Companies that build delivery, guide and disinfection robots want to design only the upper body. They need a finished round mobile robot chassis, sold with an SDK, that drives, maps, avoids obstacles and charges itself in hospitals, hotels and offices. Their bodies bolt to its deck and take power and data from it.

It works indoors on hard floors that are mopped, among people, and drinks get spilt on it. It must fit the bodies and the charging dock that customers already have.

The maker builds small service robots. It has sheet-metal, machining, welding and assembly shops, and regular suppliers of castings, forgings, extrusions, mouldings, printed parts, springs, rubber, circuit boards and coatings.

| Target or limit | Value |
|---|---|
| Volume | 600 a year |
| Works cost | at most €2,400 |
| Payload | 60 kg, its centre up to 300 mm above the deck |
| Top speed | 0.8 m/s |
| Ramps | 5 degrees, fully laden: climb, stop, and hold with the power off |
| Door sills | 5 mm, from rest and at top speed |
| Turning on the spot | within a 520 mm circle |
| Height | at most 360 mm |
| Own mass | at most 35 kg |
| Running time | 6 hours, without the payload's own draw |
| Obstacle view | at least 250 degrees, the front half unbroken |
| Emergency stop | IEC 60204-1, category 0 or 1; must still work when a body covers the deck |
| Body mounting | four M6 threads, 190 mm lengthways by 266 mm across, centred |
| Body supply | 37 V DC nominal |
| Dock | sprung contacts 114 and 136 mm above the floor |
| Battery change | within 10 minutes, body left on |

# The design

## What the floor and the load ask

I plan for 32 kg of robot and 60 kg of payload, so 92 kg or 903 N on the floor. A 5 degree ramp pulls back with 903 x sin 5 = 79 N, and rolling drag of 2% adds 18 N. The sill is harder. A 75 mm caster wheel needs 0.58 of its load as push to climb 5 mm from rest.

## Wheels on the middle line

Two driven wheels steer by their difference in speed. With their axle 140 mm behind the centre of a 450 mm robot, the front would sweep a radius of 225 + 140 = 365 mm, a 730 mm circle. So the axle goes through the centre, with two casters ahead and two behind. The widest points are then the charging strips, at a radius of 230.5 mm. The skirt ends 71 mm above the floor, and the casters swing under it.

## Sharing the weight among six wheels

With rigid casters and sprung drive wheels, the tyres would keep the empty robot's 110 N each, which grips with 2 x 110 x 0.7 = 154 N. The casters would carry the other 683 N, and the front pair would need 342 x 0.58 = 198 N at the sill. The wheels would spin.

So the casters are sprung too, at 18.4 N/mm each with 6 mm of travel. Each drive wheel has two soft springs of 2.5 N/mm, preloaded 14 mm, which keep it down in a dip. A 20 N/mm load spring joins in once the frame has sunk 1 mm. Under 60 kg the frame sinks about 4.3 mm:

- a tyre carries 39 N of its own drive's weight, 5 x 18.3 = 92 N from the soft springs and 20 x 4.8 = 96 N from the load spring, about 227 N;
- the casters' springs carry 4 x 18.4 x 5.8 = 427 N.

Grip rises to about 318 N. The front casters carry an estimated 278 N, so the sill takes about 161 N. Nothing is set for the payload; the preload nuts only match the two sides at the works.

## Drive and hold

Climbing takes 97 N, or 3.4 N m a wheel. The bought frameless motors, built into the wheels, give 5 N m rated and 9 N m peak, which is 257 N at the two 140 mm tyres. At 0.8 m/s they turn at 109 rpm, so they need no gears. A gearmotor behind each wheel would have only the 63 mm between carrier and battery.

Shorted windings give no torque at standstill, so they cannot hold a ramp. A spring-applied 4 N m brake on each wheel holds 2 x 4 / 0.07 = 114 N against 79 N, without power.

## Stopping a tall load

Brakes that clamp at full speed could throw a tall load forward. I choose stop category 1: one contact of the button starts the driver's 1 s ramp, which ends with the brakes applied, and the other cuts the drive supply after a relay delay. At 0.8 m/s² the payload's centre, 618 mm up, and the robot's, about 150 mm up, give 34 N m of pitching moment. The weight resists with 903 x 0.115 = 104 N m about the trailing front casters, but the sprung tyres push up with 454 x 0.115 = 52 N m, so the rear casters lift at about 52 N m.

Ballast would help little. The mass limit leaves 3 kg, which adds about 3 N m if centred.

## Guiding the drive wheels

Each motor's fixed shaft lies in an aluminium carrier that slides on two 16 mm rods, 10 mm down and 15 mm up. The tyre stands 56 mm outboard of the rods. Its 227 N makes 13 N m on the 70 mm long ball bushes, whose rating is still to be checked with sill shocks added. The rods are hard chromed against mop water. They stand between a folded bracket under the base plate and a folded bridge above it, and the same four M5 screws clamp both to the plate.

## A deck over a slot

The lidar looks out through a 27 mm slot between drum and deck. Five 40 mm posts carry the deck. Seen from the lidar they hide about 64 degrees, all behind it, and leave 296.

The deck is two steel plates 22 mm apart. The gap holds the payload sockets, a drained recess and the light ring. The upper plate is 3 mm DC01 with the four M6 threads. The lower one spans the posts. At 2 mm thick, I estimate up to 349 MPa in it when the laden robot hits a 5 mm sill at full speed, close to the 355 MPa yield of S355. So it is 3 mm of S355, which brings the stress down toward 349 x (2/3)² = 155 MPa and costs 1.2 kg.

A standoff under each post leads the load down, to the base plate or to a spring bridge.

## Skins and frame for 600 a year

Cost decides the frame. Castings would need patterns or dies for only 600 to 2,400 pieces of each kind a year. Laser-cut and folded sheet needs none, and round pieces are turned from bar or tube. The casters are bought.

The drum's skins are moulded ABS, as their laps, tabs and screw seats come straight from the tool. Both side shells are alike, and so are both side skirts, so six moulds make eight panels.

## Battery, boards and cables

Ten lithium cells in series give 37 V, so the payload port needs no converter. Forty cells hold 37 x 10.4 = 385 Wh; at an estimated 59 W that lasts 6.5 hours. The pack lies between the drive wheels. Above the boards, its 70 mm would raise the 328 mm robot to 398.

Power, control and brake boards share an aluminium shelf with the bought servo driver, computer and router. The shelf spreads their heat.

Each motor's 6.5 mm lead leaves through its hollow shaft and hangs in a bow to a plug under the base plate, so the wheel can move. Payload leads pass a seal in one hollow post, and the stop button's wires run down another.

The stop loops also run through the payload port, for the button of a body that covers ours.

Bodies already in use may have none, so each side shell holds one more stop button in the same loops. On the bare skin it would stand 28.5 mm out, at a radius of 252.5 mm. In a cup 25 mm deep it stands 3.5 mm out, within the charging strips' 230.5 mm, and a flat palm still pushes it home.

## Building and servicing it

Casters and drives go onto the base plate first, then battery cover, uprights, shelf and harness, drum cover, deck, and last the skins. The battery drops out through a hatch with four screws, once its plug has been pulled through a hand hole. Once the skirt and shell on its side are off and the shell's stop lead is unplugged, a drive comes out from below after its plug, its two upper rod screws and the bracket's four screws. Skirts come off sideways.

## Check against the brief

The model that follows still lacks the changes called for below, among them casters further out and a ramp that starts when the battery is lost, and each of them holds up its release.

- **Volume, cost:** processes suit 600 a year. Not costed: a priced parts list must show the €2,400; folded sheet, bought casters and shared moulds serve the aim.
- **Payload:** met by calculation for a normal stop on the level, to be tested.
- **Speed:** met, 0.8 m/s.
- **Ramps:** climbing and holding are met. Stopping is missed for a tall load: I estimate 5 degrees at 0.4 m/s only with the centre up to 200 mm above the deck, and 3 degrees at 300 mm. The casters must stand further out fore and aft. How far, and what speed ramps then allow, has to be worked out within the turning circle; the skirt may have to end higher over them, though not at the rear sonars.
- **Sills:** met from rest on a dry floor, 161 N against 257 N. On a mopped one the tyres need a friction of 161 / 454 = 0.35 to push the casters up, and 26 / 65 = 0.40 at the sill's edge to climb it themselves, still to be measured. At top speed to be tested, as the lower deck plate's 155 MPa, against a yield of 355 MPa, is an estimate.
- **Turning circle:** met, 461 mm. Casters further out may widen it, but only to 520 mm.
- **Height:** met, 328 mm over the deck's pegs.
- **Mass:** about 32 kg by estimate against 35 kg, to be confirmed by a summed parts list that includes the moved casters and the capacitors.
- **Running time:** 6.5 hours by calculation, to be tested, as the 59 W is an estimate and the margin is small. An aged pack, down a tenth, gives 5.9 hours, so a larger one must be considered before release.
- **View:** met, 296 degrees.
- **Emergency stop:** category 1 by design. A new body that covers the deck's button must bring its own, wired through the payload port. Under a body that has none, the two buttons in the drum's sides still work, 222 mm above the floor. Ramp and relay delay, an estimated 1.1 to 2.4 s, are to be measured.
- **Mounting, supply:** met, M6 threads at 190 by 266 mm, centred, and ten cells' 37 V.
- **Dock:** met empty, with the contacts 2 mm below the centres of the 11 mm high strips. To be tested laden: the frame sinks about 4.3 mm, and after reversing it leans back, which I estimate lowers the strips by another 2 mm. The contacts then touch only about 1.2 mm inside the strips' upper edges, so taller strips have to be worked out.
- **Battery change:** to be timed. The hatch is 103 mm above the floor, so a safe way to raise a laden robot must be found first.
- **Spills:** not shown. The recess drains over the drum cover, where the 2 mm gap round the lidar needs a seal, then a spill test.
- **SDK, mapping:** not shown here; to be tested on a robot.

Weak spots remain. If the main fuse or the pack's protection opens at 0.8 m/s, there is no ramp and the brakes close at once. With 60 kg centred 300 mm up, I expect the robot to tip; from 0.6 m/s it should stay up. So the loss of the battery must itself start the ramp, and capacitors ahead of the stop relay must carry the driver and brakes through it; their size has to be worked out. The slim brake's sizes must be confirmed with its supplier. Some power-board sockets still take like plugs, so only their spacing guards against a swap. The left stop button's plug also fits the sonar module's socket on the control board, 34 mm away. All of these need unlike plugs.

design.py (build123d, millimetres) builds the pieces and their assembly, and ends with product, the parts list, where each made piece names the folder of its shop programs. Its other words: bodies: what moves as one, the first standing still; joins: how the copies of a body hold; joints: a tree, each at 0 in the pose drawn; holds_by: the pair that keeps a setting, or hand, or load; flexible: thin and springy; stops: copies that meet at the end of a range; followers: pushed along until they touch; rolls: how it runs on the floor; springs: their two ends; cables: drawn only; order: each copy with the way it comes from, and how far; show: about six seconds of the product at work; along: threaded on before the wire is fixed; carries: the load of its use; yearly: how many are made in a year; spec: the ratings, loads, sizes and flows of such a product; drives: what moves each axis; tools: tool points with their payload. Part 1 of 4:

FILE: design.py
"""Round mobile robot chassis: two sprung hub motors with holding brakes, four sprung casters, a lidar slot and a lit payload deck.

X points forward, Y to the robot's left, Z up; the origin is on the floor under the drum's centre.
"""
import math
from functools import cache

from build123d import *


# ---------------------------------------------------------------- drum
DRUM_R, DRUM_TOP, WALL = 224, 263, 3
SKIRT_Z, SKIRT_TOP, DIP_Z = 71, 116, 95
DIP_FOOT, DIP_SHOULDER, DIP_RADII = 62, 100, (60, 45)
SEAM_ANGLE, SEAM_GAP = 55, 0.5
SEAMS = [SEAM_ANGLE, 180 - SEAM_ANGLE, 180 + SEAM_ANGLE, -SEAM_ANGLE]
PANEL_HALF = {"front": SEAM_ANGLE, "rear": SEAM_ANGLE, "side": 90 - SEAM_ANGLE}
LAP, LAP_PLAY = 3, 0.2  # each shell's tongue lies behind its skirt
RIBS = [(163, 10), (257, 8)]  # stiffening ribs: height, degrees short of the seam
RIB_HIGH, RIB_ROOT, RIB_TIP = 5, 1.7, 1.2
STRIP_W, STRIP_TOP, STRIP_T, STRIP_PLAY = 20, 231, 1.8, 0.4
STRIP_FLANK = 1.3
PRY_W, PRY_H = 11, 0.9
SEAT_R, UPRIGHT_R = 220, 217.5  # floor and back of the screw seat under each strip
SEAT_SCREW_Y, SEAT_SCREW_Z, SEAT_SLOT = 4.2, (140, 206), (9.4, 5.4)
PEG_D, PEG_BORE, PEG_Z, PEG_END_R = 3.2, 1.5, (126, 173, 220), 214.5  # the strip's pegs
CLIP_HOLE, CLIP_FLANGE_D, CLIP_L = 4.8, 6.4, 5.5
TAB_W, TAB_T, TAB_END, TAB_HOLE, TAB_DRAFT = 16, 2, 9, 7.6, 0.55  # skirt tabs under the base plate
TAB_SCREWS = {"front": [(204, 58), (160, 140)], "rear": [(204, 58), (160, 140)], "side": [(188, 95)]}
FACET_Z, FACET_LEAN = 205, 10
PANE_T, PANE_PLAY, PANE_LEDGE = 1.5, 0.2, 3
VISOR_FOOT, VISOR_HIGH, VISOR_SLOPE, VISOR_TIP_R, VISOR_CORNER_R = 3, 44, 48, 45, 6
DOCK_PANE, DOCK_PANE_Z, BEZEL_X = (37, 43, 8), 196, 225
PAD_SIZE, PAD_Z, PAD_RISE, PAD_EDGE_R = (102, 56, 15), 127, 4.5, 8
CONTACT_L, CONTACT_W, CONTACT_Z, CONTACT_R = 81, 11, (116, 138), 230.5
JACK_W, JACK_H, JACK_Z = 13, 11, 240
SONAR_X, SONAR_Y, SONAR_Z, SONAR_RING_D, SONAR_D, SONAR_HOLE_D = 222.4, 15, 89, 22, 14, 18
BOSS_X, BOSS_D, BOSS_PILOT = 212, 6, 2.3  # screw bosses in the rear shell
RECEIVER_SCREW_Y, JACK_SCREW_Y = 26, 12

# ---------------------------------------------------------------- deck
DECK_R, DECK_TOP, DECK_T = 225, 318, 3
LOWER_Z, LOWER_T = 290, 3
PLATE_BREAK, PLATE_OPENING = 0.3, 50  # chamfer on the handled edges of deck plates and drum cover, and the smallest opening that takes it on both faces
BAND_Z = LOWER_Z + LOWER_T
BAND_H, BAND_T = DECK_TOP - DECK_T - BAND_Z, 3
BAND_PLAY = 0.4  # the spacers carry the deck, not the acrylic
BAND_TAPE = 0.5  # the light ring is bonded with elastic acrylic foam tape, so that it can grow on the steel
RECESS_X, RECESS_L, RECESS_W, TRAY_T = -130, 224, 64, 2
TRAY_COLLAR, DRAIN_D, DRAINS = 4, 6, [(RECESS_X, -20), (RECESS_X, 49)]
PAYLOAD_HOLES = [(x, y) for x in (-95, 95) for y in (-133, 133)]
DECK_SPACERS = [(-187, 0), (-90, 0), (90, 0), (187, 0), (0, -178), (0, 178)]
RIM_R, RIM_COUNT = 214, 8
SPACER_D, RIM_SPACER_D, RIM_FOOT = 10, 6, (15.6, 2)
RIM_SPACERS = [(RIM_R * math.cos(k * math.tau / RIM_COUNT), RIM_R * math.sin(k * math.tau / RIM_COUNT)) for k in range(RIM_COUNT)]
ROW_Y, ROW_START, ROW_PITCH, ROW_PAIR = (-92, 62), -92, 51, 18
EDGE_X, EDGE_Y, EDGE_PITCH = 206, 200, 40
ACCESSORY_HOLES = ([(ROW_START + k * ROW_PITCH + d, y) for y in ROW_Y for k in range(5) for d in (0, ROW_PAIR)]
                   + [p for s in (-1, 1) for k in (-1, 0, 1) for p in ((s * EDGE_X, k * EDGE_PITCH), (k * EDGE_PITCH, s * EDGE_Y))])
DECK_PEGS, DECK_PEG_D, DECK_PEG_L = [(x, y) for x in (-118, -63) for y in (86, 122)], 5, 35
DECK_PEG_FOOT, DECK_PEG_THREAD = (9, 16), 10
POST_D, POST_H = 40, LOWER_Z - DRUM_TOP
POST_BORE, POST_BOLT_R, POST_THREAD = 20, 16, 11.5  # every plug of the deck passes the bore
POST_PILOT_D, POST_PILOT_HOLE, POST_PILOTS = 23, 23.4, (2.8, 6)  # pilots into the drum cover and through the lower deck plate
NUT_POCKET = (24, 4)  # for the stop switch's nut
POSTS = [(85, 0, 60), (-7, 122, 0), (-7, -122, 0), (RECESS_X, 80, -35), (RECESS_X, -80, 35)]  # x, y, angle of the first screw
POST_SCREWS = [(x + POST_BOLT_R * math.cos(math.radians(a + k)), y + POST_BOLT_R * math.sin(math.radians(a + k))) for k in (0, 120, 240) for x, y, a in POSTS]
COLUMNS = POST_SCREWS[:len(POSTS)]  # a standoff under each post leads the payload down
LONG_COLUMNS = [COLUMNS[0], *COLUMNS[3:]]
LEAD_WAY, STOP_AT = POSTS[1][:2], POSTS[4][:2]
MUSHROOM_D, MUSHROOM_DOME, MUSHROOM_PROUD = 30, 2.5, 3.5  # a flat palm gets the whole stroke before it meets the deck
SIDE_STOP_R, SIDE_STOP_Z, STOP_CUP_D, STOP_CUP_DRAFT = DRUM_R - DECK_TOP + BAND_Z, 222, 52, 2  # the same button in each side shell, in a cup that leaves it as proud of the skin
PORT_AT, PORT_SIZE, PORT_SCREWS = (RECESS_X, 30), (42, 22, 16), [(-25, 0), (25, 0)]  # payload sockets in the recess
SEAL_SQUEEZE, SEAL_LEAD_D, SEAL_HOLES = 0.8, 3, [(-6, 2), (-2, -3), (2, 3), (6, -2), (-2, 6)]
NOTCH_Y, NOTCH_W, NOTCH_Z = 71, 17, 12  # the payload leads leave the recess high in its wall, so no cable way opens in its floor
NOTCH_LEAN = 5  # the mould's parting steps down the notch's flanks
LED_T, LED_W, LED_CARRIER_T, LED_LEAD_ANGLE, LED_LEAD_HOLE = 1.6, 15, 1, 100, 14
LED_R = RIM_R + RIM_SPACER_D / 2 + 0.1 + LED_CARRIER_T  # the strip runs outside the rim spacers, so they cast no shadow
LED_CARRIER_Z, LED_CARRIER_H = BAND_Z + RIM_FOOT[1], BAND_H - BAND_PLAY - RIM_FOOT[1]
COVER_R, COVER_T = DRUM_R - WALL - 0.5, 3
COVER_Z = DRUM_TOP - COVER_T
COVER_SCREW_R, POWER_AT, BUTTON_HOLE = 203, (-152, 123), 16.2
LIDAR_X, LIDAR_D, LIDAR_H, LIDAR_Z, LIDAR_HOLE = 147, 79, 39, 248, 83
LIDAR_FLUTES, LIDAR_FINS = (116, 126, 136), range(17, 36, 3)  # angles of the flutes in its flanks, heights of the slots in its back

# ---------------------------------------------------------------- running gear
WHEEL_R, WHEEL_W, WHEEL_Y, TYRE_CROWN, TYRE_SHOULDER = 70, 42, 178, 3, 3.5
RIM_D, CAP_D, CAP_Z = 128, 86, 33
CASTER_R, CASTER_W, CASTER_TRAIL = 37.5, 30, 25
CASTER_X, CASTER_Y = 140, 82
CASTERS = {"front left": (CASTER_X, CASTER_Y, 0), "front right": (CASTER_X, -CASTER_Y, 0), "rear left": (-CASTER_X, CASTER_Y, 180), "rear right": (-CASTER_X, -CASTER_Y, 180)}
CASTER_H, FORK_TOP, CASTER_HEX, CASTER_STUD = 96, 86, (22, 4), (10, 15)  # a caster with an M10 x 15 stud
CASTER_TRAVEL, STEM_D, STEM_NECK_D, STEM_THREAD, STEM_CROSS_HOLE = 6, 16, 12, 20, (4, 26)
STEM_CLIP, STEM_LAND, REBOUND_D, REBOUND_BORE = (18.5, 9, 1.1), 2.4, 20, 11.6  # DIN 6799 clip behind the rebound stop
STEM_BUSH, NECK_BUSH, NECK_BUSH_FLANGE = (18, 12), (14, 9), (20, 1)  # wrapped bushes ISO 3547: outside diameter and length
TOWER_D, TOWER_H, TOWER_FLANGE, TOWER_PILOT_D, TOWER_HOLE = 24, 60, (40, 8), 23, 23.4
TOWER_BORE, TOWER_CEILING, TOWER_BOLT_R, TOWER_BOLTS = 17.75, 48, 16, 4
CASTER_SPRING_D, CASTER_SPRING_WIRE, CASTER_SPRING_COILS, CASTER_SPRING_L, CASTER_SPRING_PRELOAD = 17, 2.2, 4, 26, 1.5  # 18 N/mm
HAT_L, HAT_W, HAT_T, HAT_Y, GUIDE_SEAT_Z = 150, 50, 3, 122, 37
HAT_FLANGE, HAT_SCREW_X, HAT_DOWEL, DOWEL_PRESS = 24, 89, (5, 10), 0.02
HAT_SCREWS, HAT_DOWELS = ([(s * HAT_SCREW_X, y) for s in (-1, 1) for y in ys] for ys in ((-14, 14), (0,)))
DROOP, RISE, ROD_D, ROD_X, ROD_PILOT, ROD_TOP_HOLE = 10, 15, 16, 46, (9, 2.5), 7
PILOT_PLAY, PILOT_SLOT = 0.2, 1.2  # of two pilots or dowels, one stands in a hole and one in a slot
CARRIER_SIZE, CARRIER_CORNER, CARRIER_Z = (132, 38, 34), 8, 59
CLAMP_SIZE, CLAMP_GAP, CLAMP_SCREWS = (42, CARRIER_SIZE[1], 10), 0.5, [(x, y) for x in (-14, 14) for y in (-8, 8)]
BUSH_D, BUSH_L, BUSH_FLANGE_W, BUSH_FLANGE_D, BUSH_FLANGE_T, BUSH_PCD, BUSH_COUNTERBORE = 28, 70, 37, 48, 6, 38, (7.5, 4.1)  # linear ball bush LMK16LUU
STOP_T, STOP_D, STOP_BORE = 3, 24, 15.6
ROD_CLIP, ROD_LAND = (23, 12, 1.3), 20  # DIN 6799 clip behind the upper travel stop
SEAT_D, SEAT_T, SEAT_BORE, SEAT_SPIGOT_D, SEAT_SPIGOT_L, SEAT_POCKET_D = 38, 3, 12.5, 29, 4, 25
SPRING_D, SPRING_WIRE, SPRING_COILS, SPRING_PRELOAD = 35, 2.8, 7.5, 14  # 2.5 N/mm
LOAD_SPRING_D, LOAD_SPRING_WIRE, LOAD_SPRING_COILS, LOAD_SPRING_PRELOAD = 22, 3, 6, 1.5  # 20 N/mm
LOAD_POCKET, LOAD_BOLT, LOAD_BOLT_HEAD, LOAD_BOLT_THREAD = (22.5, 2), (8, 60), (13, 5.5, 4), (6, 11)  # shoulder screw ISO 7379 8 x 60
LOAD_CAP_D, LOAD_CAP_POCKET_D, LOAD_CAP_BORE, LOAD_CAP_FLOOR, LOAD_CAP_SPIGOT, LOAD_GAP = 35, 30, 8.2, 4, (15.4, 12), 1  # the gap under the bridge closes with the payload
ADJUST_D, ADJUST_PITCH, ADJUST_TURNS, ADJUST_RELIEF = 12, 1.75, 3, (9.6, 3)  # the thread of the preload nuts
ROD_PLAY, PRESS, EDGE_BREAK, LEAD_IN = 0.04, 0.04, 0.4, 0.6  # the rods' chrome brings them up to g6
ROD_THREAD, MOTOR_THREAD, CONTACT_THREAD, HOLDER_THREAD, BUSH_THREAD = 16, 11, 7, 14, 13  # depths of blind tapped holes
ROD_Z, CARRIER_TOP, BUSH_Z = GUIDE_SEAT_Z + HAT_T, CARRIER_Z + CARRIER_SIZE[2], CARRIER_Z - BUSH_FLANGE_T
UPPER_STOP_Z = BUSH_Z + BUSH_L + RISE
ROD_CLIP_Z = UPPER_STOP_Z + STOP_T
ROD_SHOULDER_Z = ROD_CLIP_Z + ROD_CLIP[2] + ROD_LAND
SPRING_TOP = ROD_SHOULDER_Z + ADJUST_TURNS * ADJUST_PITCH
LOAD_SPRING_Z, LOAD_SPRING_L = CARRIER_TOP - LOAD_POCKET[1], LOAD_BOLT[1] - LOAD_CAP_FLOOR
LOAD_CAP_Z = LOAD_SPRING_Z + LOAD_SPRING_L

# hub motor, along its axis from the tyre's middle outward
SHAFT_D, SHAFT_END, SHAFT_FLAT, SHAFT_BORE = 16, -84, 7, 8
COLLAR_D, STATOR_SEAT_D, STATOR_SEAT_Z = 22, 18, 1
LEAD_HOLE_D, LEAD_HOLE_Z, LEAD_HOLE_ANGLE, SHAFT_BORE_END = 7.8, -16.5, 45, -13
LEAD_SPOT_D, LEAD_SPOT_AT = 10, 10.7  # the spot face on which that hole's drill starts, and its distance along the hole from the axis
LEAD_D, SLEEVE_BORE, SLEEVE_START, SLEEVE_L = 6.5, 7, 5, 15  # three phases of 0.75 mm2 and seven screened signal cores
KEY_W, KEY_L, KEY_Z, KEYWAY_DEPTH = 5, 12, 9, 3  # DIN 6885 key
INNER_BEARING, INNER_BEARING_Z = (17, 35, 10), -26  # 6003
OUTER_BEARING, OUTER_BEARING_Z = (12, 28, 8), 21  # 6001
BEARING_PRESS, BEARING_SLIDE = 0.02, 0.01  # the outer rings turn, so they sit tight; the inner rings stand still and slide on
CIRCLIP = (21, 16.2, 1)  # DIN 471 17 x 1
WAVE_WASHER = (17, 12.3, 1)  # as fitted; the 6001 slides on the shaft and is preloaded, the 6003 locates
STATOR_D, STACK_Z, STACK_L, STATOR_HUB_L, STATOR_SLOTS = 91, -9, 24, 16, 24
MAGNET_D, MAGNET_BORE, MAGNET_POLES = 106, 92, 20
MOTOR_COVER_D, MOTOR_COVER_T, MOTOR_BOSS_D, MOTOR_BOLT_R, MOTOR_BOLTS = 124, 5, 50, 57, 6
ENCODER_Z, ENCODER_SCREW_R, ENCODER_SCREW_ANGLES = -13, 27.5, (90, 195, 330)  # uneven, so the board fits one way only
ENCODER_RING, ENCODER_RECESS = (48, 37, 3), 1.5
CLOCK_PIN, ENCODER_PIN_R, MAGNET_PIN_R = (2, 12), 21, 50.5  # two pins in the cover clock the encoder ring to the magnets
RIM_GROOVE_Z, RIM_GROOVE_W, RIM_GROOVE_DEPTH = (-11, 11), 4, 1.2  # the tyre is keyed into these
BRAKE_D, BRAKE_L, BRAKE_BACK, BRAKE_MOUTH_D, BRAKE_PILOT = 86, 15, 8, 53, (16.1, 6)  # the holding brake, between carrier and motor cover
BRAKE_DISC_D, BRAKE_DISC_T, BRAKE_DISC_Z, BRAKE_PLAY, BRAKE_GAP = 78, 2, -26, 0.2, 0.6
BRAKE_SQUARE, BRAKE_SQUARE_L, BRAKE_SQUARE_ANGLE = 44, 6, 45  # the square on the cover's boss that drives the brake disc
BRAKE_SCREWS, BRAKE_LEAD_AT, BRAKE_LEAD_D, BRAKE_NOTCH = [(-24, 0), (24, 0)], (24.2, -14), 3, (84, 7.5, 3)
BRAKE_Z = HAT_Y + CARRIER_SIZE[1] / 2 - WHEEL_Y

# ---------------------------------------------------------------- frame and electrics
BASE_R, BASE_Z, BASE_T = 219, CASTER_H + STOP_T + CASTER_TRAVEL, 3
BASE_TOP = BASE_Z + BASE_T
CASTER_SPRING_Z, REBOUND_Z = BASE_Z + TOWER_CEILING - CASTER_SPRING_L, BASE_Z + TOWER_H + NECK_BUSH_FLANGE[1]
WELL_X, WELL_Y, WELL_CORNER = 72, 100, 14  # cut-outs for wheels and springs
UPRIGHT_W, UPRIGHT_T, UPRIGHT_FLANGE_R, UPRIGHT_SCREWS = 50, 2, 191, [(200, -16), (200, 16)]
LOWER_STANDOFF, UPPER_STANDOFF = 80, 70
SHELF_R, SHELF_REAR, SHELF_T = 188, -176, 2
SHELF_Z = BASE_TOP + LOWER_STANDOFF
SHELF_TOP = SHELF_Z + SHELF_T
ROD_TOP = SHELF_Z - HAT_T
ROD_L, SPRING_L = ROD_TOP - ROD_Z, SPRING_TOP - CARRIER_TOP
MOTOR_SOCKETS, MOTOR_PLUG_Z, MOTOR_PLUG_REACH, MOTOR_PLUG_ANGLE = [(-72, 84), (-72, -84)], 84, 16, 42
MOTOR_LOOP_Y = 66  # the motor leads hang clear of the battery hatch
GROMMET_SLOT = (44, 20)  # passes the driver's 34 x 10 plugs
SHELF_GROMMETS = {"left": (-96, 85, 0), "right": (-96, -85, 0), "speaker": (138, 88, 90)}  # x, y, angle
BATTERY_SIZE, BATTERY_X, FOAM_T, FOAM_FITTED, FOAM_CORNER = (190, 80, 70), -12, 3, 2.1, 5
LID_T, LID_W, LID_FLANGE, LID_TAB = 1.5, 87, 18, (60, 16)
BAY_PLUG_X, BAY_LEDGE_Z, BAY_LEDGE_END, BAY_SOCKET, BAY_SCREW_Y = -132, 155, -146, (12, 19), 15  # the battery's socket, over a hand hole
LID_H = BATTERY_SIZE[2] + 2 * FOAM_FITTED + LID_T - BASE_T
LID_SCREWS, HATCH_SCREWS = ([(s * x, y) for s in (-1, 1) for y in (-54, 54)] for x in (80, 45))
HATCH_SIZE, HATCH_T, HATCH_PLAY, HAND_HOLE, HATCH_LAP = (184, 120), 2, (3, 4), (53, 48), 5
SPEAKER_AT, SPEAKER_W, SPEAKER_SCREWS = (160, 0), 52, [(x, y) for x in (-21, 21) for y in (-21, 21)]
CONTACT_BACK, CONTACT_SCREW_Y, LUG_Y = 220, 7, 27
HOLDER_SIZE, HOLDER_SCREWS = (15, 44, 38), [(211, -15), (211, 15)]
SONAR_UNIT_AT, SONAR_UNIT, SONAR_UNIT_SCREWS, SONAR_WINDOW = (-185, 0), (26, 46, 14), [(0, -27.5), (0, 27.5)], (12, 42)
BRACKET_T = 2
LIDAR_BRACKET, LIDAR_FOOT = (84, 58), 18
LIDAR_SCREWS, LIDAR_FOOT_SCREWS = [(x, y) for x in (-20, 20) for y in (-20, 20)], [(x, y) for x in (-18, 18) for y in (-52, 52)]
CAMERA_SIZE, CAMERA_X, CAMERA_Z, CAMERA_SCREW_Y = (20, 80, 20), 187, 236, 22
CAMERA_FOOT_SCREWS = [(170, -20), (170, 20)]
BOARD_T, BOARD_Z = 1.6, SHELF_Z + 10
POWER_BOARD_AT, POWER_BOARD = (-123, 0), (96, 130)
CONTROL_BOARD_AT, CONTROL_BOARD = (-38, 49), (62, 88)
BRAKE_BOARD_AT, BRAKE_BOARD = (0, -152), (72, 44)
BOARD_HOLE_INSET = 5
# Sockets: reference -> kind, x and y on the board, angle. Neighbours on unlike rails differ in pin count or series, so their leads cannot be swapped, except power board J13 and control board J2, which take like plugs.
POWER_SOCKETS = {"J1": ("XT60", -32, -46, 90), "J2": ("XT60", 32, -46, 90), "J3": ("XT30", -41, -12, 90), "J4": ("XT30", -41, 4, 90),
                 "J5": ("XT30", 41, -16, 90), "J6": ("XT30", 2, 58, 0), "J7": ("XH6", 41, 0, 90), "J8": ("XH2", -26, 58, 0), "J9": ("XH10", 41, 36, 90),
                 "J10": ("XH5", 31, 2, 90), "J11": ("XH2", 22, 2, 90), "J12": ("XH2", 12, -59, 0), "J13": ("XH4", 26, 58, 0), "J14": ("XH4", -8, -59, 0)}
CONTROL_SOCKETS = {"J1": ("XH10", -25, -15, 90), "J2": ("XH4", -25, 9, 90), "J3": ("PH4", -25, 25, 90), "J4": ("XH3", -9, 38, 0),
                   "J5": ("PH5", 9, 38, 0), "J6": ("XH4", 25, 0, 90), "J7": ("XH4", 0, -38, 0)}
BRAKE_SOCKETS = {"J1": ("XH2", -25, 0, 90), "J2": ("VH3", 18, 8, 90), "J3": ("VH3", 18, -8, 90)}
BOARDS = {"Power board": (POWER_BOARD_AT, POWER_BOARD, POWER_SOCKETS), "Control board": (CONTROL_BOARD_AT, CONTROL_BOARD, CONTROL_SOCKETS), "Brake board": (BRAKE_BOARD_AT, BRAKE_BOARD, BRAKE_SOCKETS)}
XH_PINS, PH_PINS = (2, 3, 4, 5, 6, 10), (4, 5)  # JST XH at 2.5 pitch and JST PH at 2
SOCKET_SIZE = {"XT60": (15.6, 8.2, 24), "XT30": (10.2, 5.2, 16), "VH3": (11.8, 8.5, 16.5),
               **{f"XH{n}": (2.5 * n + 2.4, 5.8, 10) for n in XH_PINS}, **{f"PH{n}": (2 * n + 1.9, 4.5, 8) for n in PH_PINS}}  # with the plug in
POWER_PINS = {"XT60": (4.5, 7.2, 2), "XT30": (1.8, 5, 2), "VH3": (1.7, 3.96, 3)}  # hole, pitch and count
# Bought units on the shelf: centre, size, screw pitch across, and their plugs (x, y from the centre, length, width).
EAR_L, EAR_T, PLUG_H = 9, 2, 6
DRIVER = ((8, -56), (150, 97, 25), 60, {"right motor": (-50, -26, 10, 34), "supply": (-50, 10, 10, 16), "left motor": (-25, 36, 34, 10), "CAN": (20, 36, 14, 8), "enable": (-25, 20, 8, 8),
                                        "left brake": (-56, 42, 8, 8), "right brake": (-28, -14, 8, 8)})
COMPUTER = ((57, 68), (116, 84, 25), 44, {"serial": (-40, -19, 8, 12), "debug": (-40, 0, 7, 11), "supply": (-15, -33, 10, 10), "LAN": (8, -32, 13, 12), "lidar": (40, -25, 7, 15), "camera": (40, -4, 7, 15), "speaker": (40, 20, 7, 8)})
ROUTER = ((121, -98), (66, 52, 20), 0, {"LAN": (-12, 15, 13, 12), "payload": (-12, -14, 12, 13)})

CLEAR = {3: 3.4, 4: 4.5, 5: 5.5, 6: 6.6}
SINK = {3: (4, 6.8), 4: (5, 9.1), 6: (6.6, 13.5)}  # hole and countersink for ISO 10642
CLINCH = {3: (4.2, 6.3, 1.5), 4: (5.4, 7.9, 2), 5: (6.4, 8.7, 2), 6: (8.7, 11, 4)}  # shank, body, height
PITCH = {3: 0.5, 4: 0.7, 5: 0.8, 6: 1, 10: 1.5, ADJUST_D: ADJUST_PITCH}
UP = (Align.CENTER, Align.CENTER, Align.MIN)
DOWN = (Align.CENTER, Align.CENTER, Align.MAX)


def turned(points, angle):
    """Points (x, y) turned about the drum's axis."""
    c, s = math.cos(math.radians(angle)), math.sin(math.radians(angle))
    return [(x * c - y * s, x * s + y * c) for x, y in points]


def shifted(points, *centres):
    return [(x + c[0], y + c[1]) for c in centres for x, y in points]


def both_sides(points):
    return [(x, s * y) for x, y in points for s in (1, -1)]


def board_holes(size):
    return [(i * (size[0] / 2 - BOARD_HOLE_INSET), j * (size[1] / 2 - BOARD_HOLE_INSET)) for i in (-1, 1) for j in (-1, 1)]


def ear_holes(unit):
    return sorted({(i * (unit[1][0] - EAR_L) / 2, j * unit[2] / 2) for i in (-1, 1) for j in (-1, 1)})


PANELS = [("front", 0), ("side", 90), ("rear", 180), ("side", -90)]
SKIRT_BOLTS = [p for kind, a in PANELS for p in turned(both_sides(TAB_SCREWS[kind]), a)]
TOWER_SCREWS = [turned([(TOWER_BOLT_R, 0)], k * 360 / TOWER_BOLTS)[0] for k in range(TOWER_BOLTS)]
CASTER_BOLTS = shifted(TOWER_SCREWS, *CASTERS.values())
HAT_BOLTS = shifted(HAT_SCREWS, (0, HAT_Y), (0, -HAT_Y))
HAT_PINS = shifted(HAT_DOWELS, (0, HAT_Y), (0, -HAT_Y))
ROD_PAIR = [(-ROD_X, 0), (ROD_X, 0)]
RODS = shifted(ROD_PAIR, (0, HAT_Y), (0, -HAT_Y))
BUSH_SCREWS = [turned([(BUSH_PCD / 2, 0)], a)[0] for a in (45, 135, 225, 315)]
BAY_BOLTS, SONAR_UNIT_BOLTS = both_sides([(BAY_PLUG_X, BAY_SCREW_Y)]), shifted(SONAR_UNIT_SCREWS, SONAR_UNIT_AT)
UPRIGHT_BOLTS = [p for a in SEAMS for p in turned(UPRIGHT_SCREWS, a)]
COVER_BOLTS = [p for a in SEAMS for p in turned([(COVER_SCREW_R, 0)], a)]
LID_BOLTS, HATCH_BOLTS = shifted(LID_SCREWS, (BATTERY_X, 0)), shifted(HATCH_SCREWS, (BATTERY_X, 0))
SPEAKER_BOLTS = shifted(SPEAKER_SCREWS, SPEAKER_AT)
BOARD_BOLTS = [p for centre, size, _ in BOARDS.values() for p in shifted(board_holes(size), centre)]
SHELF_BOLTS = CAMERA_FOOT_SCREWS + shifted(LIDAR_FOOT_SCREWS, (LIDAR_X, 0)) + [p for u in (DRIVER, COMPUTER, ROUTER) for p in shifted(ear_holes(u), u[0])]
PORT_BOLTS = shifted(PORT_SCREWS, PORT_AT)


# ================================================================ shells and skirts
# Every panel is built about the drum's axis, facing +X, which is the way its mould opens.
FACET = Plane((DRUM_R, 0, FACET_Z), (0, 1, 0), (math.cos(math.radians(FACET_LEAN)), 0, math.sin(math.radians(FACET_LEAN))))


def seam_plane(angle, r):
    """Faces outward at a seam; its x runs round the drum and its y is the height."""
    return Plane(Rot(0, 0, angle) * Plane.YZ.offset(r).location)


def contact_pad(inset):
    w, h, r = PAD_SIZE
    with BuildPart() as pad:
        with BuildSketch(Plane.YZ.offset(DRUM_R - 30)):
            with Locations((0, PAD_Z)):
                RectangleRounded(w - 2 * inset, h - 2 * inset, r - inset)
        extrude(amount=40)
        Cylinder(DRUM_R + PAD_RISE - inset, DRUM_TOP, align=UP, rotation=(0, 0, 180), mode=Mode.INTERSECT)
        fillet(pad.faces().sort_by(Axis.X)[-1].edges(), PAD_EDGE_R - inset)
    return pad.part


@cache
def drum(kind, inset=0):
    """The drum's skin as a solid, or what lies a given depth under it."""
    past = 40 if inset else 0
    with BuildPart() as skin:
        with Locations((0, 0, SKIRT_Z - past)):
            Cylinder(DRUM_R - inset, DRUM_TOP - SKIRT_Z + 2 * past, align=UP, rotation=(0, 0, 180))
        if kind == "front":
            split(bisect_by=FACET.offset(-inset), keep=Keep.BOTTOM)
        if not inset:
            fillet([e for f in skin.faces().filter_by(Plane.XY) for e in f.edges()], 1.2)
        if kind == "rear":
            add(contact_pad(inset))
            if not inset:
                w, h, r = DOCK_PANE
                with BuildSketch(Plane.YZ.offset(BEZEL_X)):
                    with Locations((0, DOCK_PANE_Z)):
                        RectangleRounded(w + 7, h + 7, r + 3)
                with BuildSketch(Plane.YZ.offset(BEZEL_X - 3)):
                    with Locations((0, DOCK_PANE_Z)):
                        RectangleRounded(w + 14, h + 14, r + 5)
                loft()
    return skin.part


def above_skirt(kind, drop):
    """All that lies above the skirt's upper edge, lowered by drop."""
    top, dip = SKIRT_TOP - drop, DIP_Z - drop
    edge = [(-DIP_SHOULDER, top), (-DIP_FOOT, dip), (DIP_FOOT, dip), (DIP_SHOULDER, top)] if kind == "side" else []
    with BuildPart() as room:
        with BuildSketch(Plane.YZ) as outline:
            Polygon((-250, top), *edge, (250, top), (250, 300), (-250, 300), align=None)
            if edge:
                for y, r in zip((DIP_FOOT, DIP_SHOULDER), DIP_RADII):
                    fillet([v for v in outline.vertices() if abs(abs(v.X) - y) < 0.01], r)
        extrude(amount=250)
    return room.part


def sector(kind):
    """The wedge between a panel's two seams."""
    half = math.radians(PANEL_HALF[kind])
    apex = SEAM_GAP / 2 / math.sin(half)
    with BuildPart() as wedge:
        with BuildSketch():
            Polygon((apex, 0), (apex + 250, -250 * math.tan(half)), (apex + 250, 250 * math.tan(half)), align=None)
        extrude(amount=300)
    return wedge.part


def strip_outline(play, foot):
    with BuildSketch() as outline:
        with Locations((0, STRIP_TOP - STRIP_W / 2)):
            Circle(STRIP_W / 2 - play)
            Rectangle(STRIP_W - 2 * play, STRIP_TOP - STRIP_W / 2 - foot, align=(Align.CENTER, Align.MAX))
    return outline.sketch


def visor_outline(grow):
    """The camera window, on the facet: a triangle with a wide round tip."""
    slope = math.radians(VISOR_SLOPE)
    top = VISOR_FOOT + VISOR_HIGH + grow
    apex = VISOR_FOOT + VISOR_TIP_R - (VISOR_TIP_R + grow) / math.cos(slope)
    half = (top - apex) / math.tan(slope)
    with BuildSketch() as outline:
        Polygon((0, apex), (half, top), (-half, top), align=None)
        fillet(outline.vertices().group_by(Axis.Y)[-1], VISOR_CORNER_R + grow)
        fillet(outline.vertices().sort_by(Axis.Y)[0], VISOR_TIP_R + grow)
    return outline.sketch


def dock_pane_outline(grow):
    w, h, r = DOCK_PANE
    with BuildSketch() as outline:
        RectangleRounded(w + 2 * grow, h + 2 * grow, r + grow)
    return outline.sketch


def shell_rib(z, half_angle):
    inner = DRUM_R - WALL
    with BuildPart() as rib:
        with BuildSketch(Plane.YZ):
            with Locations((0, z)):
                Polygon((inner + 0.5, RIB_ROOT / 2), (inner - RIB_HIGH, RIB_TIP / 2), (inner - RIB_HIGH, -RIB_TIP / 2), (inner + 0.5, -RIB_ROOT / 2), align=None)
        revolve(axis=Axis.Z)
        end = inner * math.sin(math.radians(half_angle))
        with BuildSketch():
            Polygon((0, 10 - end), (DRUM_R, -end), (DRUM_R, end), (0, end - 10), align=None)
        extrude(amount=DRUM_TOP, mode=Mode.INTERSECT)
    return rib.part


def screw_seat(angle):
    """The thickening behind a strip's recess; its flanks slope so that the core draws."""
    deep = 4.5
    with BuildPart() as seat:
        for r, wider, higher in ((UPRIGHT_R, 0.5, 2), (UPRIGHT_R + deep, 0.5 + deep * math.tan(math.radians(abs(angle) + 3)), 2.5)):
            with BuildSketch(seam_plane(angle, r)) as outline:
                foot = SKIRT_TOP + 3 - higher
                with Locations((0, foot)):
                    Rectangle(STRIP_W + 2 * wider, STRIP_TOP + higher - foot, align=(Align.CENTER, Align.MIN))
                fillet(outline.vertices().group_by(Axis.Y)[-1], STRIP_W / 2 - 1)
        loft()
    return seat.part


def shell(kind):
    with BuildPart() as panel:
        add(drum(kind))
        add(above_skirt(kind, -LAP_PLAY), mode=Mode.INTERSECT)
        with BuildPart():
            add(drum(kind, (WALL + LAP_PLAY) / 2))
            add(above_skirt(kind, LAP), mode=Mode.INTERSECT)
            split(bisect_by=Plane.XY.offset(SKIRT_TOP + 5), keep=Keep.BOTTOM)
        add(drum(kind, WALL), mode=Mode.SUBTRACT)
        for z, short in RIBS[:1 if kind == "front" else 2]:
            add(shell_rib(z, PANEL_HALF[kind] - short))
        for angle in (PANEL_HALF[kind], -PANEL_HALF[kind]):
            add(screw_seat(angle))
            extrude(seam_plane(angle, SEAT_R) * strip_outline(0, DIP_Z), 10, mode=Mode.SUBTRACT)
            with BuildSketch(seam_plane(angle, UPRIGHT_R)):
                with Locations([(0, z) for z in SEAT_SCREW_Z]):
                    SlotCenterToCenter(*SEAT_SLOT)
                with Locations([(0, z) for z in PEG_Z]):
                    Circle(CLIP_FLANGE_D / 2 + 0.7)
            extrude(amount=SEAT_R - UPRIGHT_R, mode=Mode.SUBTRACT)
        add(sector(kind), mode=Mode.INTERSECT)
    return panel.part


def skirt_tabs(kind):
    """Tabs that slide under the base plate."""
    with BuildPart() as tabs:
        for x, y in both_sides(TAB_SCREWS[kind]):
            for along, grow in ((-TAB_END, 0), (30, 0.7)):
                with BuildSketch(Plane.YZ.offset(x + along)):
                    with Locations((y, BASE_Z - (TAB_T + 0.08) / 2)):
                        Rectangle(TAB_W - 1 + 2 * grow, TAB_T - 0.08 + 2 * along * math.tan(math.radians(TAB_DRAFT)))
            loft()
        Cylinder(DRUM_R - WALL + 1, DRUM_TOP, align=UP, mode=Mode.INTERSECT)
    return tabs.part


def skirt(kind, drilled):
    """Its tabs are drilled after moulding, so that each is shut round its screw's shoulder."""
    with BuildPart() as panel:
        add(drum(kind))
        add(above_skirt(kind, 0), mode=Mode.SUBTRACT)
        with BuildPart(mode=Mode.SUBTRACT):
            add(drum(kind, (WALL - LAP_PLAY) / 2))
            add(above_skirt(kind, LAP + LAP_PLAY), mode=Mode.INTERSECT)
        add(drum(kind, WALL), mode=Mode.SUBTRACT)
        add(skirt_tabs(kind))
        if drilled:
            extrude(Plane.XY.offset(BASE_Z - TAB_T / 2) * circles((TAB_HOLE, both_sides(TAB_SCREWS[kind]))), TAB_T, both=True, mode=Mode.SUBTRACT)
        add(sector(kind), mode=Mode.INTERSECT)
    return panel.part


def contact_openings():
    with BuildPart() as openings:
        with BuildSketch(Plane.YZ.offset(CONTACT_BACK - 2)):
            with Locations([(0, z) for z in CONTACT_Z]):
                SlotOverall(CONTACT_L + 0.6, CONTACT_W + 0.6)
        extrude(amount=14, taper=-1)
    return openings.part


def make_front_shell():
    with BuildPart() as panel:
        add(shell("front"))
        # The window's rebate and opening run along the mould's pull.
        for grow, depth in ((PANE_PLAY, PANE_T), (-PANE_LEDGE, WALL + 1)):
            rise = math.tan(math.radians(FACET_LEAN))
            with BuildSketch(FACET.offset(-depth)):
                with Locations((0, (depth - PANE_T / 2) * rise)):
                    add(visor_outline(grow))
            with BuildSketch(FACET.offset(1)):
                with Locations((0, (-1 - PANE_T / 2) * rise)):
                    add(visor_outline(grow + 0.15))
            loft(mode=Mode.SUBTRACT)
    return panel.part


def make_rear_shell():
    bosses = [(s * y, z) for s in (-1, 1) for y, z in ((RECEIVER_SCREW_Y, DOCK_PANE_Z), (JACK_SCREW_Y, JACK_Z))]
    with BuildPart() as panel:
        add(shell("rear"))
        with BuildSketch(Plane.YZ.offset(BOSS_X)):
            with Locations(bosses):
                Circle(BOSS_D / 2)
        extrude(amount=9.5, taper=-1)
        with BuildSketch(Plane.YZ.offset(BOSS_X)):
            with Locations(bosses):
                Circle(BOSS_PILOT / 2)
        extrude(amount=8, mode=Mode.SUBTRACT)
        for grow, depth in ((PANE_PLAY, PANE_T), (-PANE_LEDGE, 8)):
            with BuildSketch(Plane.YZ.offset(BEZEL_X - depth)):
                with Locations((0, DOCK_PANE_Z)):
                    add(dock_pane_outline(grow))
            extrude(amount=depth + 1, taper=-1, mode=Mode.SUBTRACT)
        with BuildSketch(Plane.YZ.offset(DRUM_R - 5)):
            with Locations((0, JACK_Z)):
                Rectangle(JACK_W, JACK_H)
        extrude(amount=6, mode=Mode.SUBTRACT)
        add(contact_openings(), mode=Mode.SUBTRACT)
    return panel.part


def make_side_shell():
    """Its cup leaves room for the fingers that free the stop button, and drains outward."""
    centre = [(0, SIDE_STOP_Z)]
    with BuildPart() as panel:
        add(shell("side"))
        with BuildPart():
            extrude(Plane.YZ.offset(SIDE_STOP_R - WALL) * circles((STOP_CUP_D + 2 * WALL, centre)), 40, taper=-STOP_CUP_DRAFT)
            add(drum("side", 1), mode=Mode.INTERSECT)
        extrude(Plane.YZ.offset(SIDE_STOP_R) * circles((STOP_CUP_D, centre)), 40, taper=-STOP_CUP_DRAFT, mode=Mode.SUBTRACT)
        extrude(Plane.YZ.offset(SIDE_STOP_R) * circles((BUTTON_HOLE, centre)), 2 * WALL, both=True, mode=Mode.SUBTRACT)
    return panel.part


def make_front_skirt(drilled=True):
    return skirt("front", drilled)


def make_side_skirt(drilled=True):
    return skirt("side", drilled)


def make_rear_skirt(drilled=True):
    with BuildPart() as panel:
        add(skirt("rear", drilled))
        add(contact_openings(), mode=Mode.SUBTRACT)
        # Each sonar sleeve's ring lies on a flat spot face.
        for d, x in ((SONAR_HOLE_D, SONAR_X - 5), (SONAR_RING_D + 0.4, SONAR_X)):
            with BuildSketch(Plane.YZ.offset(x)):
                with Locations((-SONAR_Y, SONAR_Z), (SONAR_Y, SONAR_Z)):
                    Circle(d / 2)
            extrude(amount=8, mode=Mode.SUBTRACT)
    return panel.part


def make_seam_strip():
    peg = PEG_D / 2
    with BuildPart() as strip:
        extrude(seam_plane(0, SEAT_R) * strip_outline(STRIP_PLAY, SKIRT_TOP + STRIP_PLAY), 5, taper=-1)
        Cylinder(DRUM_R, DRUM_TOP, align=UP, rotation=(0, 0, 180), mode=Mode.INTERSECT)
        extrude(seam_plane(0, SEAT_R) * strip_outline(STRIP_PLAY + STRIP_FLANK, DIP_Z), DRUM_R - STRIP_T - SEAT_R, taper=1, mode=Mode.SUBTRACT)
        with Locations((DRUM_R, 0, SKIRT_TOP + STRIP_PLAY)):
            Box(10, PRY_W, 2 * PRY_H, mode=Mode.SUBTRACT)
        with BuildSketch(seam_plane(0, PEG_END_R)):
            with Locations([(0, z) for z in PEG_Z]):
                Circle(peg)
        extrude(amount=UPRIGHT_R - PEG_END_R)
        with Locations([Pos(UPRIGHT_R, 0, z) * Rot(0, 90, 0) for z in PEG_Z]):
            Cone(peg, peg + 0.1, DRUM_R - 1 - UPRIGHT_R, align=UP)
        chamfer(strip.edges().group_by(Axis.X)[0], 0.5)
        extrude(seam_plane(0, PEG_END_R) * circles((PEG_BORE, [(0, z) for z in PEG_Z])), DRUM_R - STRIP_T - PEG_END_R, taper=1, mode=Mode.SUBTRACT)
    return strip.part


def make_camera_window():
    with BuildPart() as pane:
        extrude(visor_outline(0), PANE_T)
    return pane.part


def make_dock_window():
    with BuildPart() as pane:
        extrude(dock_pane_outline(0), PANE_T)
    return pane.part


# ================================================================ frame
def folded(line, t):
    """The section of sheet t thick along this middle line, bent at an inside radius of t."""
    with BuildSketch() as section:
        with BuildLine():
            FilletPolyline(*line, radius=1.5 * t)
        trace(line_width=t)
    return section.sketch


def hat_section(width, height, flange, t):
    side, end = (width - t) / 2, width / 2 + flange
    return folded([(-end, t / 2), (-side, t / 2), (-side, height - t / 2), (side, height - t / 2), (side, t / 2), (end, t / 2)], t)


def circles(*sets):
    """A sketch of holes, from (diameter, places) pairs."""
    with BuildSketch() as holes:
        for d, places in sets:
            with Locations([tuple(p[:2]) for p in places]):
                Circle(d / 2)
    return holes.sketch


def handled_edges(plate):
    """The rim and the large openings of a flat plate, on both its faces."""
    return [edge for face in plate.faces().filter_by(Plane.XY) for wire in face.wires() if wire.length > math.pi * PLATE_OPENING for edge in wire.edges()]


def revolved(*profile):
    """A round body about Z from its (radius, z) corners."""
    with BuildPart() as body:
        with BuildSketch(Plane.XZ):
            with BuildLine():
                Polyline(*profile, close=True)
            make_face()
        revolve(axis=Axis.Z)
    return body.part


def bored(d, lead_ins, *outline):
    """A turned outline, given from its top down, with a hole through it and a lead-in at none, the top one or both of its ends."""
    with BuildPart() as body:
        add(revolved((0, outline[0][1]), *outline, (0, outline[-1][1])))
        Hole(d / 2)
        if lead_ins:
            chamfer(body.edges().filter_by(GeomType.CIRCLE).group_by(SortBy.RADIUS)[0].sort_by(Axis.Z)[-lead_ins:], EDGE_BREAK)
    return body.part

def make_base_plate():
    with BuildPart() as plate:
        with BuildSketch() as outline:
            Circle(BASE_R)
            with Locations((0, WELL_Y + 100), (0, -WELL_Y - 100)):
                Rectangle(2 * WELL_X, 200, mode=Mode.SUBTRACT)
            fillet([v for v in outline.vertices() if abs(v.Y) > WELL_Y + 1], 4)
            fillet([v for v in outline.vertices() if abs(abs(v.Y) - WELL_Y) < 1], WELL_CORNER)
            # The battery drops out through this opening; its plug is pulled through the hand hole behind it.
            with Locations((BATTERY_X, 0)):
                RectangleRounded(BATTERY_SIZE[0] + HATCH_PLAY[0], BATTERY_SIZE[1] + HATCH_PLAY[1], 4, mode=Mode.SUBTRACT)
            with Locations((BATTERY_X - BATTERY_SIZE[0] / 2, 0)):
                RectangleRounded(2 * HAND_HOLE[0], HAND_HOLE[1], 8, mode=Mode.SUBTRACT)
            add(circles((TOWER_HOLE, CASTERS.values()), (CLEAR[4], CASTER_BOLTS), (CLEAR[5], HAT_BOLTS + UPRIGHT_BOLTS), (CLINCH[4][0], SKIRT_BOLTS), (3, SPEAKER_BOLTS + SONAR_UNIT_BOLTS),
                        (CLEAR[4], turned(HOLDER_SCREWS, 180) + HATCH_BOLTS), (BUTTON_HOLE, MOTOR_SOCKETS), (HAT_DOWEL[0] - DOWEL_PRESS, HAT_PINS)), mode=Mode.SUBTRACT)
            with Locations(SONAR_UNIT_AT):
                RectangleRounded(*SONAR_WINDOW, 2, mode=Mode.SUBTRACT)
            with Locations(SPEAKER_AT):
                with GridLocations(8, 0, 5, 1):
                    SlotOverall(28, 4, rotation=90, mode=Mode.SUBTRACT)
        extrude(amount=BASE_T)
        with Locations([Pos(*p) * Rot(180, 0, 0) for p in LONG_COLUMNS + LID_BOLTS]):
            CounterSinkHole(SINK[4][0] / 2, SINK[4][1] / 2, counter_sink_angle=90)
    return plate.part


def make_upright():
    """Carries the drum cover; two shells and a seam strip fasten to its web."""
    t, web = UPRIGHT_T, UPRIGHT_R - UPRIGHT_T / 2
    low, high = BASE_TOP + t / 2, COVER_Z - t / 2
    with BuildPart() as upright:
        extrude(Plane.XZ * folded([(UPRIGHT_FLANGE_R, low), (web, low), (web, high), (UPRIGHT_FLANGE_R, high)], t), UPRIGHT_W / 2, both=True)
        extrude(Plane.XY.offset(low) * circles((CLINCH[5][0], UPRIGHT_SCREWS)), t, both=True, mode=Mode.SUBTRACT)
        extrude(Plane.XY.offset(high) * circles((CLINCH[3][0], [(COVER_SCREW_R, 0)])), t, both=True, mode=Mode.SUBTRACT)
        holes = circles((CLINCH[3][0], [(s * SEAT_SCREW_Y, z) for s in (-1, 1) for z in SEAT_SCREW_Z]), (CLIP_HOLE, [(0, z) for z in PEG_Z]))
        extrude(Plane.YZ.offset(web) * holes, t, both=True, mode=Mode.SUBTRACT)
    return upright.part


def hole_and_slot(d, places):
    """Takes two pilots that lie along X, whatever their pitch."""
    with BuildSketch() as holes:
        with Locations(places[0]):
            Circle((d + PILOT_PLAY) / 2)
        with Locations(places[1]):
            SlotCenterToCenter(PILOT_SLOT, d + PILOT_PLAY)
    return holes.sketch


def suspension_hat(height, flange_hole, rod_holes):
    with BuildPart() as hat:
        extrude(Plane.XZ * hat_section(HAT_L, height, HAT_FLANGE, HAT_T), HAT_W / 2, both=True)
        for holes in (circles((flange_hole, HAT_SCREWS)), hole_and_slot(HAT_DOWEL[0], HAT_DOWELS), rod_holes):
            extrude(holes, height, mode=Mode.SUBTRACT)
    return hat.part


def make_guide_seat():
    """Dowels and the rods' pilots set the wheel's toe; the carrier sets the rods' pitch before their screws are tightened."""
    height, (length, deep, corner) = BASE_Z - GUIDE_SEAT_Z, BRAKE_NOTCH
    with BuildPart() as seat:
        add(suspension_hat(height, CLEAR[5], hole_and_slot(ROD_PILOT[0], ROD_PAIR)))
        # The brake hangs through a notch behind the wheel
        with BuildSketch():
            with Locations((0, -HAT_W / 2)):
                RectangleRounded(length, 2 * deep, corner)
        extrude(amount=height, mode=Mode.SUBTRACT)
    return seat.part


def make_spring_bridge():
    with BuildPart() as bridge:
        add(suspension_hat(SHELF_Z - BASE_TOP, CLINCH[5][0], circles((ROD_TOP_HOLE, ROD_PAIR))))
        with Locations(shifted([COLUMNS[1]], (0, -HAT_Y))):
            Hole(CLINCH[4][0] / 2)
    return bridge.part


def make_battery_cover():
    """Its rear tab runs on into a ledge for the battery's socket."""
    end, top, ledge = BATTERY_SIZE[0] / 2 + 1 + LID_T / 2, LID_H - LID_T / 2, BAY_LEDGE_Z - BASE_TOP + LID_T / 2
    with BuildPart() as lid:
        extrude(Plane.YZ * hat_section(LID_W, LID_H, LID_FLANGE, LID_T), BATTERY_SIZE[0] / 2 - 6, both=True)
        extrude(Plane.XZ * folded([(BAY_LEDGE_END - BATTERY_X, ledge), (-end, ledge), (-end, top), (end, top), (end, LID_H - LID_TAB[1])], LID_T), LID_TAB[0] / 2, both=True)
        extrude(circles((CLINCH[4][0], LID_SCREWS + HATCH_SCREWS)), LID_T, mode=Mode.SUBTRACT)
        with BuildSketch(Plane.XY.offset(ledge)):
            with Locations((BAY_PLUG_X - BATTERY_X, 0)):
                RectangleRounded(*BAY_SOCKET, 1)
            add(circles((CLINCH[3][0], shifted(BAY_BOLTS, (-BATTERY_X, 0)))))
        extrude(amount=LID_T, both=True, mode=Mode.SUBTRACT)
    return lid.part


def make_battery_hatch():
    with BuildPart() as hatch:
        with BuildSketch():
            RectangleRounded(*HATCH_SIZE, 8)
            with Locations((-BATTERY_SIZE[0] / 2, 0)):
                RectangleRounded(2 * (HAND_HOLE[0] + HATCH_LAP), HAND_HOLE[1] + 2 * HATCH_LAP, 8)
            add(circles((CLEAR[4], HATCH_SCREWS)), mode=Mode.SUBTRACT)
        extrude(amount=HATCH_T)
    return hatch.part


def make_battery_pad():
    with BuildPart() as pad:
        with BuildSketch():
            RectangleRounded(BATTERY_SIZE[0] - 20, BATTERY_SIZE[1] - 14, FOAM_CORNER)
        extrude(amount=FOAM_T)
    return pad.part


def make_shelf():
    with BuildPart() as shelf:
        with BuildSketch():
            Circle(SHELF_R)
            split(bisect_by=Plane.YZ.offset(SHELF_REAR))
            add(circles((CLEAR[4], COLUMNS), (16, RODS), (CLINCH[3][0], BOARD_BOLTS + SHELF_BOLTS)), mode=Mode.SUBTRACT)
            for x, y, angle in SHELF_GROMMETS.values():
                with Locations((x, y)):
                    SlotOverall(*GROMMET_SLOT, rotation=angle, mode=Mode.SUBTRACT)
        extrude(amount=SHELF_T)
    return shelf.part


def make_lidar_bracket():
    high = LIDAR_Z - SHELF_TOP
    with BuildPart() as bracket:
        extrude(Plane.YZ * hat_section(LIDAR_BRACKET[0], high, LIDAR_FOOT, BRACKET_T), LIDAR_BRACKET[1] / 2, both=True)
        extrude(circles((CLEAR[3], LIDAR_SCREWS + LIDAR_FOOT_SCREWS), (18, [(0, 0)])), high, mode=Mode.SUBTRACT)
    return bracket.part


def make_camera_bracket():
    t, lens = BRACKET_T, CAMERA_Z - SHELF_TOP
    with BuildPart() as bracket:
        extrude(Plane.XZ * folded([(-25, t / 2), (-t / 2, t / 2), (-t / 2, lens + 8)], t), CAMERA_SCREW_Y + 8, both=True)
        extrude(circles((CLEAR[3], shifted(CAMERA_FOOT_SCREWS, (-CAMERA_X, 0)))), t, mode=Mode.SUBTRACT)
        extrude(Plane.YZ * circles((CLEAR[3], [(-CAMERA_SCREW_Y, lens), (CAMERA_SCREW_Y, lens)])), -t, mode=Mode.SUBTRACT)
    return bracket.part


def make_drum_cover():
    flat = COVER_R - (DRUM_TOP - FACET_Z) * math.tan(math.radians(FACET_LEAN))
    with BuildPart() as cover:
        with BuildSketch():
            Circle(COVER_R)
            split(bisect_by=Plane.YZ.offset(flat), keep=Keep.BOTTOM)
            add(circles((LIDAR_HOLE, [(LIDAR_X, 0)]), (CLEAR[4], POST_SCREWS), (POST_PILOT_HOLE, POSTS), (BUTTON_HOLE, [POWER_AT])), mode=Mode.SUBTRACT)
        extrude(amount=COVER_T)
        chamfer(handled_edges(cover), PLATE_BREAK)
        with Locations([(*p, COVER_T) for p in COVER_BOLTS]):
            CounterSinkHole(SINK[3][0] / 2, SINK[3][1] / 2, counter_sink_angle=90)
    return cover.part


def make_charging_strip():
    """Two screws hold it; a third, beside the holder, clamps the lug straight onto the copper."""
    with BuildPart() as strip:
        with BuildSketch(Plane.YZ):
            SlotOverall(CONTACT_L, CONTACT_W)
        extrude(amount=CONTACT_R - CONTACT_BACK + 1)
        with Locations((-CONTACT_BACK, 0, 0)):
            Cylinder(CONTACT_R, 2 * CONTACT_W, rotation=(0, 0, 180), mode=Mode.INTERSECT)
        extrude(Plane.YZ * circles((3, [(-CONTACT_SCREW_Y, 0), (CONTACT_SCREW_Y, 0), (LUG_Y, 0)])), CONTACT_THREAD, mode=Mode.SUBTRACT)
    return strip.part


def make_contact_holder():
    """Insulates the two charging strips and takes the dock's push to the base plate."""
    with BuildPart() as holder:
        Box(*HOLDER_SIZE, align=(Align.MAX, Align.CENTER, Align.MIN))
        extrude(Plane.YZ * circles((CLEAR[3], [(s * CONTACT_SCREW_Y, z - BASE_TOP) for s in (-1, 1) for z in CONTACT_Z])), -HOLDER_SIZE[0], mode=Mode.SUBTRACT)
        extrude(circles((4, shifted(HOLDER_SCREWS, (-CONTACT_BACK, 0)))), HOLDER_THREAD, mode=Mode.SUBTRACT)
    return holder.part


def make_sonar_sleeve():
    """Its bead springs out behind the skirt's wall."""
    ring, neck, bore = SONAR_RING_D / 2, SONAR_HOLE_D / 2 + 0.2, SONAR_D / 2 - 0.15
    return revolved((bore + 0.6, 2.4), (ring - 0.8, 2.4), (ring, 1.6), (ring, 0), (neck, 0), (neck, -2.9), (neck + 0.4, -3.3), (neck, -8), (neck - 1, -11.5), (4, -11.5), (4, -10), (bore, -10), (bore, 1.8))


# ================================================================ deck
def post_end(face, way, pilot):
    """One end of a post, from the tip of its pilot out to the broken edge."""
    r, tip = POST_PILOT_D / 2, face + way * pilot
    return [(r - LEAD_IN, tip), (r, tip - way * LEAD_IN), (r, face)] * bool(pilot) + [(POST_D / 2 - EDGE_BREAK, face), (POST_D / 2, face - way * EDGE_BREAK)]


POST_FOOT, POST_HEAD, FLUSH_POST_HEAD = post_end(0, -1, POST_PILOTS[0]), post_end(POST_H, 1, POST_PILOTS[1]), post_end(POST_H, 1, 0)
POST_TAPS = [turned([(POST_BOLT_R, 0)], a)[0] for a in (120, 240)]


def post(head):
    """Two screws fix it to the drum cover before the deck goes on; the third hole passes the screw into its column."""
    with BuildPart() as body:
        add(bored(POST_BORE, 2, *head, *POST_FOOT[::-1]))
        with Locations((POST_BOLT_R, 0)):
            Hole(CLEAR[4] / 2)
        for z, way in ((0, 1), (POST_H, -1)):
            extrude(Plane.XY.offset(z) * circles((4, POST_TAPS)), way * POST_THREAD, mode=Mode.SUBTRACT)
    return body.part


def make_post():
    """The two side posts locate the deck. Their upper pilots stand above the lower deck plate, so that a spill cannot run down the bore."""
    return post(POST_HEAD)


def make_flush_post():
    """The lower deck plate stays shut over the front and rear posts; the pocket takes the stop switch's nut or a screw's head."""
    with BuildPart() as body:
        add(post(FLUSH_POST_HEAD))
        with Locations((0, 0, POST_H)):
            Hole(NUT_POCKET[0] / 2, NUT_POCKET[1])
    return body.part


def make_lower_deck_plate():
    with BuildPart() as plate:
        with BuildSketch():
            Circle(DECK_R)
            add(circles((CLEAR[4], POST_SCREWS + DECK_SPACERS), (CLINCH[3][0], PORT_BOLTS), (POST_PILOT_HOLE, POSTS[1:3]), (BUTTON_HOLE, [STOP_AT]), (DRAIN_D + 3, DRAINS)), mode=Mode.SUBTRACT)
        extrude(amount=LOWER_T)
        chamfer(handled_edges(plate), PLATE_BREAK)
        with Locations([Pos(*p) * Rot(180, 0, 0) for p in RIM_SPACERS + DECK_PEGS]):
            CounterSinkHole(SINK[3][0] / 2, SINK[3][1] / 2, counter_sink_angle=90)
    return plate.part


def make_deck_plate():
    with BuildPart() as plate:
        with BuildSketch():
            Circle(DECK_R)
            with Locations((RECESS_X, 0)):
                SlotOverall(RECESS_L, RECESS_W, rotation=90, mode=Mode.SUBTRACT)
            add(circles((DECK_PEG_D + 1, DECK_PEGS)), mode=Mode.SUBTRACT)
        extrude(amount=DECK_T)
        chamfer(handled_edges(plate), PLATE_BREAK)
        for d, places in ((3, ACCESSORY_HOLES), (CLINCH[6][0], PAYLOAD_HOLES)):
            with Locations([(*p, DECK_T) for p in places]):
                CounterSinkHole(d / 2, d / 2 + PLATE_BREAK, counter_sink_angle=90)
        for d, places in ((3, RIM_SPACERS), (4, DECK_SPACERS)):
            with Locations([(*p, DECK_T) for p in places]):
                CounterSinkHole(SINK[d][0] / 2, SINK[d][1] / 2, counter_sink_angle=90)
    return plate.part


def make_deck_spacer():
    with BuildPart() as spacer:
        Cylinder(SPACER_D / 2, BAND_H, align=UP)
        chamfer(spacer.edges().filter_by(GeomType.CIRCLE), EDGE_BREAK)
        Hole(2)
    return spacer.part


RIM_SPACER_OUTSIDE = [(RIM_SPACER_D / 2, BAND_H), (RIM_SPACER_D / 2, RIM_FOOT[1]), (RIM_FOOT[0] / 2 - LEAD_IN, RIM_FOOT[1]), (RIM_FOOT[0] / 2, RIM_FOOT[1] - LEAD_IN)]


def make_rim_spacer():
    """Its foot centres the light ring and bears the strip carrier, which its stem centres."""
    return bored(3, 0, *RIM_SPACER_OUTSIDE, (RIM_FOOT[0] / 2, 0))


DECK_PEG_OUTSIDE = [(DECK_PEG_D / 2 - EDGE_BREAK, DECK_PEG_L), (DECK_PEG_D / 2, DECK_PEG_L - EDGE_BREAK), (DECK_PEG_D / 2, DECK_PEG_FOOT[1] + 2), (DECK_PEG_FOOT[0] / 2, DECK_PEG_FOOT[1])]


def make_deck_peg():
    with BuildPart() as peg:
        add(revolved((0, DECK_PEG_L), *DECK_PEG_OUTSIDE, (DECK_PEG_FOOT[0] / 2, 0), (0, 0)))
        Hole(1.5, DECK_PEG_THREAD)
    return peg.part


# Both hoops are bent from strip, and their butt seams lie at the rear; drawn closed
def make_light_ring():
    with BuildPart() as ring:
        Cylinder(DECK_R, BAND_H - BAND_TAPE - BAND_PLAY, align=UP)
        Hole(DECK_R - BAND_T)
    return ring.part


def make_strip_carrier():
    with BuildPart() as ring:
        Cylinder(LED_R, LED_CARRIER_H, align=UP)
        Hole(LED_R - LED_CARRIER_T)
        extrude(seam_plane(LED_LEAD_ANGLE, LED_R) * circles((LED_LEAD_HOLE, [(0, LED_CARRIER_H / 2)])), 3, both=True, mode=Mode.SUBTRACT)
    return ring.part


def tray_body(inset):
    with BuildPart() as body:
        with BuildSketch(Plane.XY.offset(BAND_H)):
            SlotOverall(RECESS_L + 2 * (TRAY_T - inset), RECESS_W + 2 * (TRAY_T - inset), rotation=90)
        extrude(amount=inset - BAND_H, taper=1.5)
        fillet(body.edges().group_by(Axis.Z)[0], 3 - inset)
    return body.part
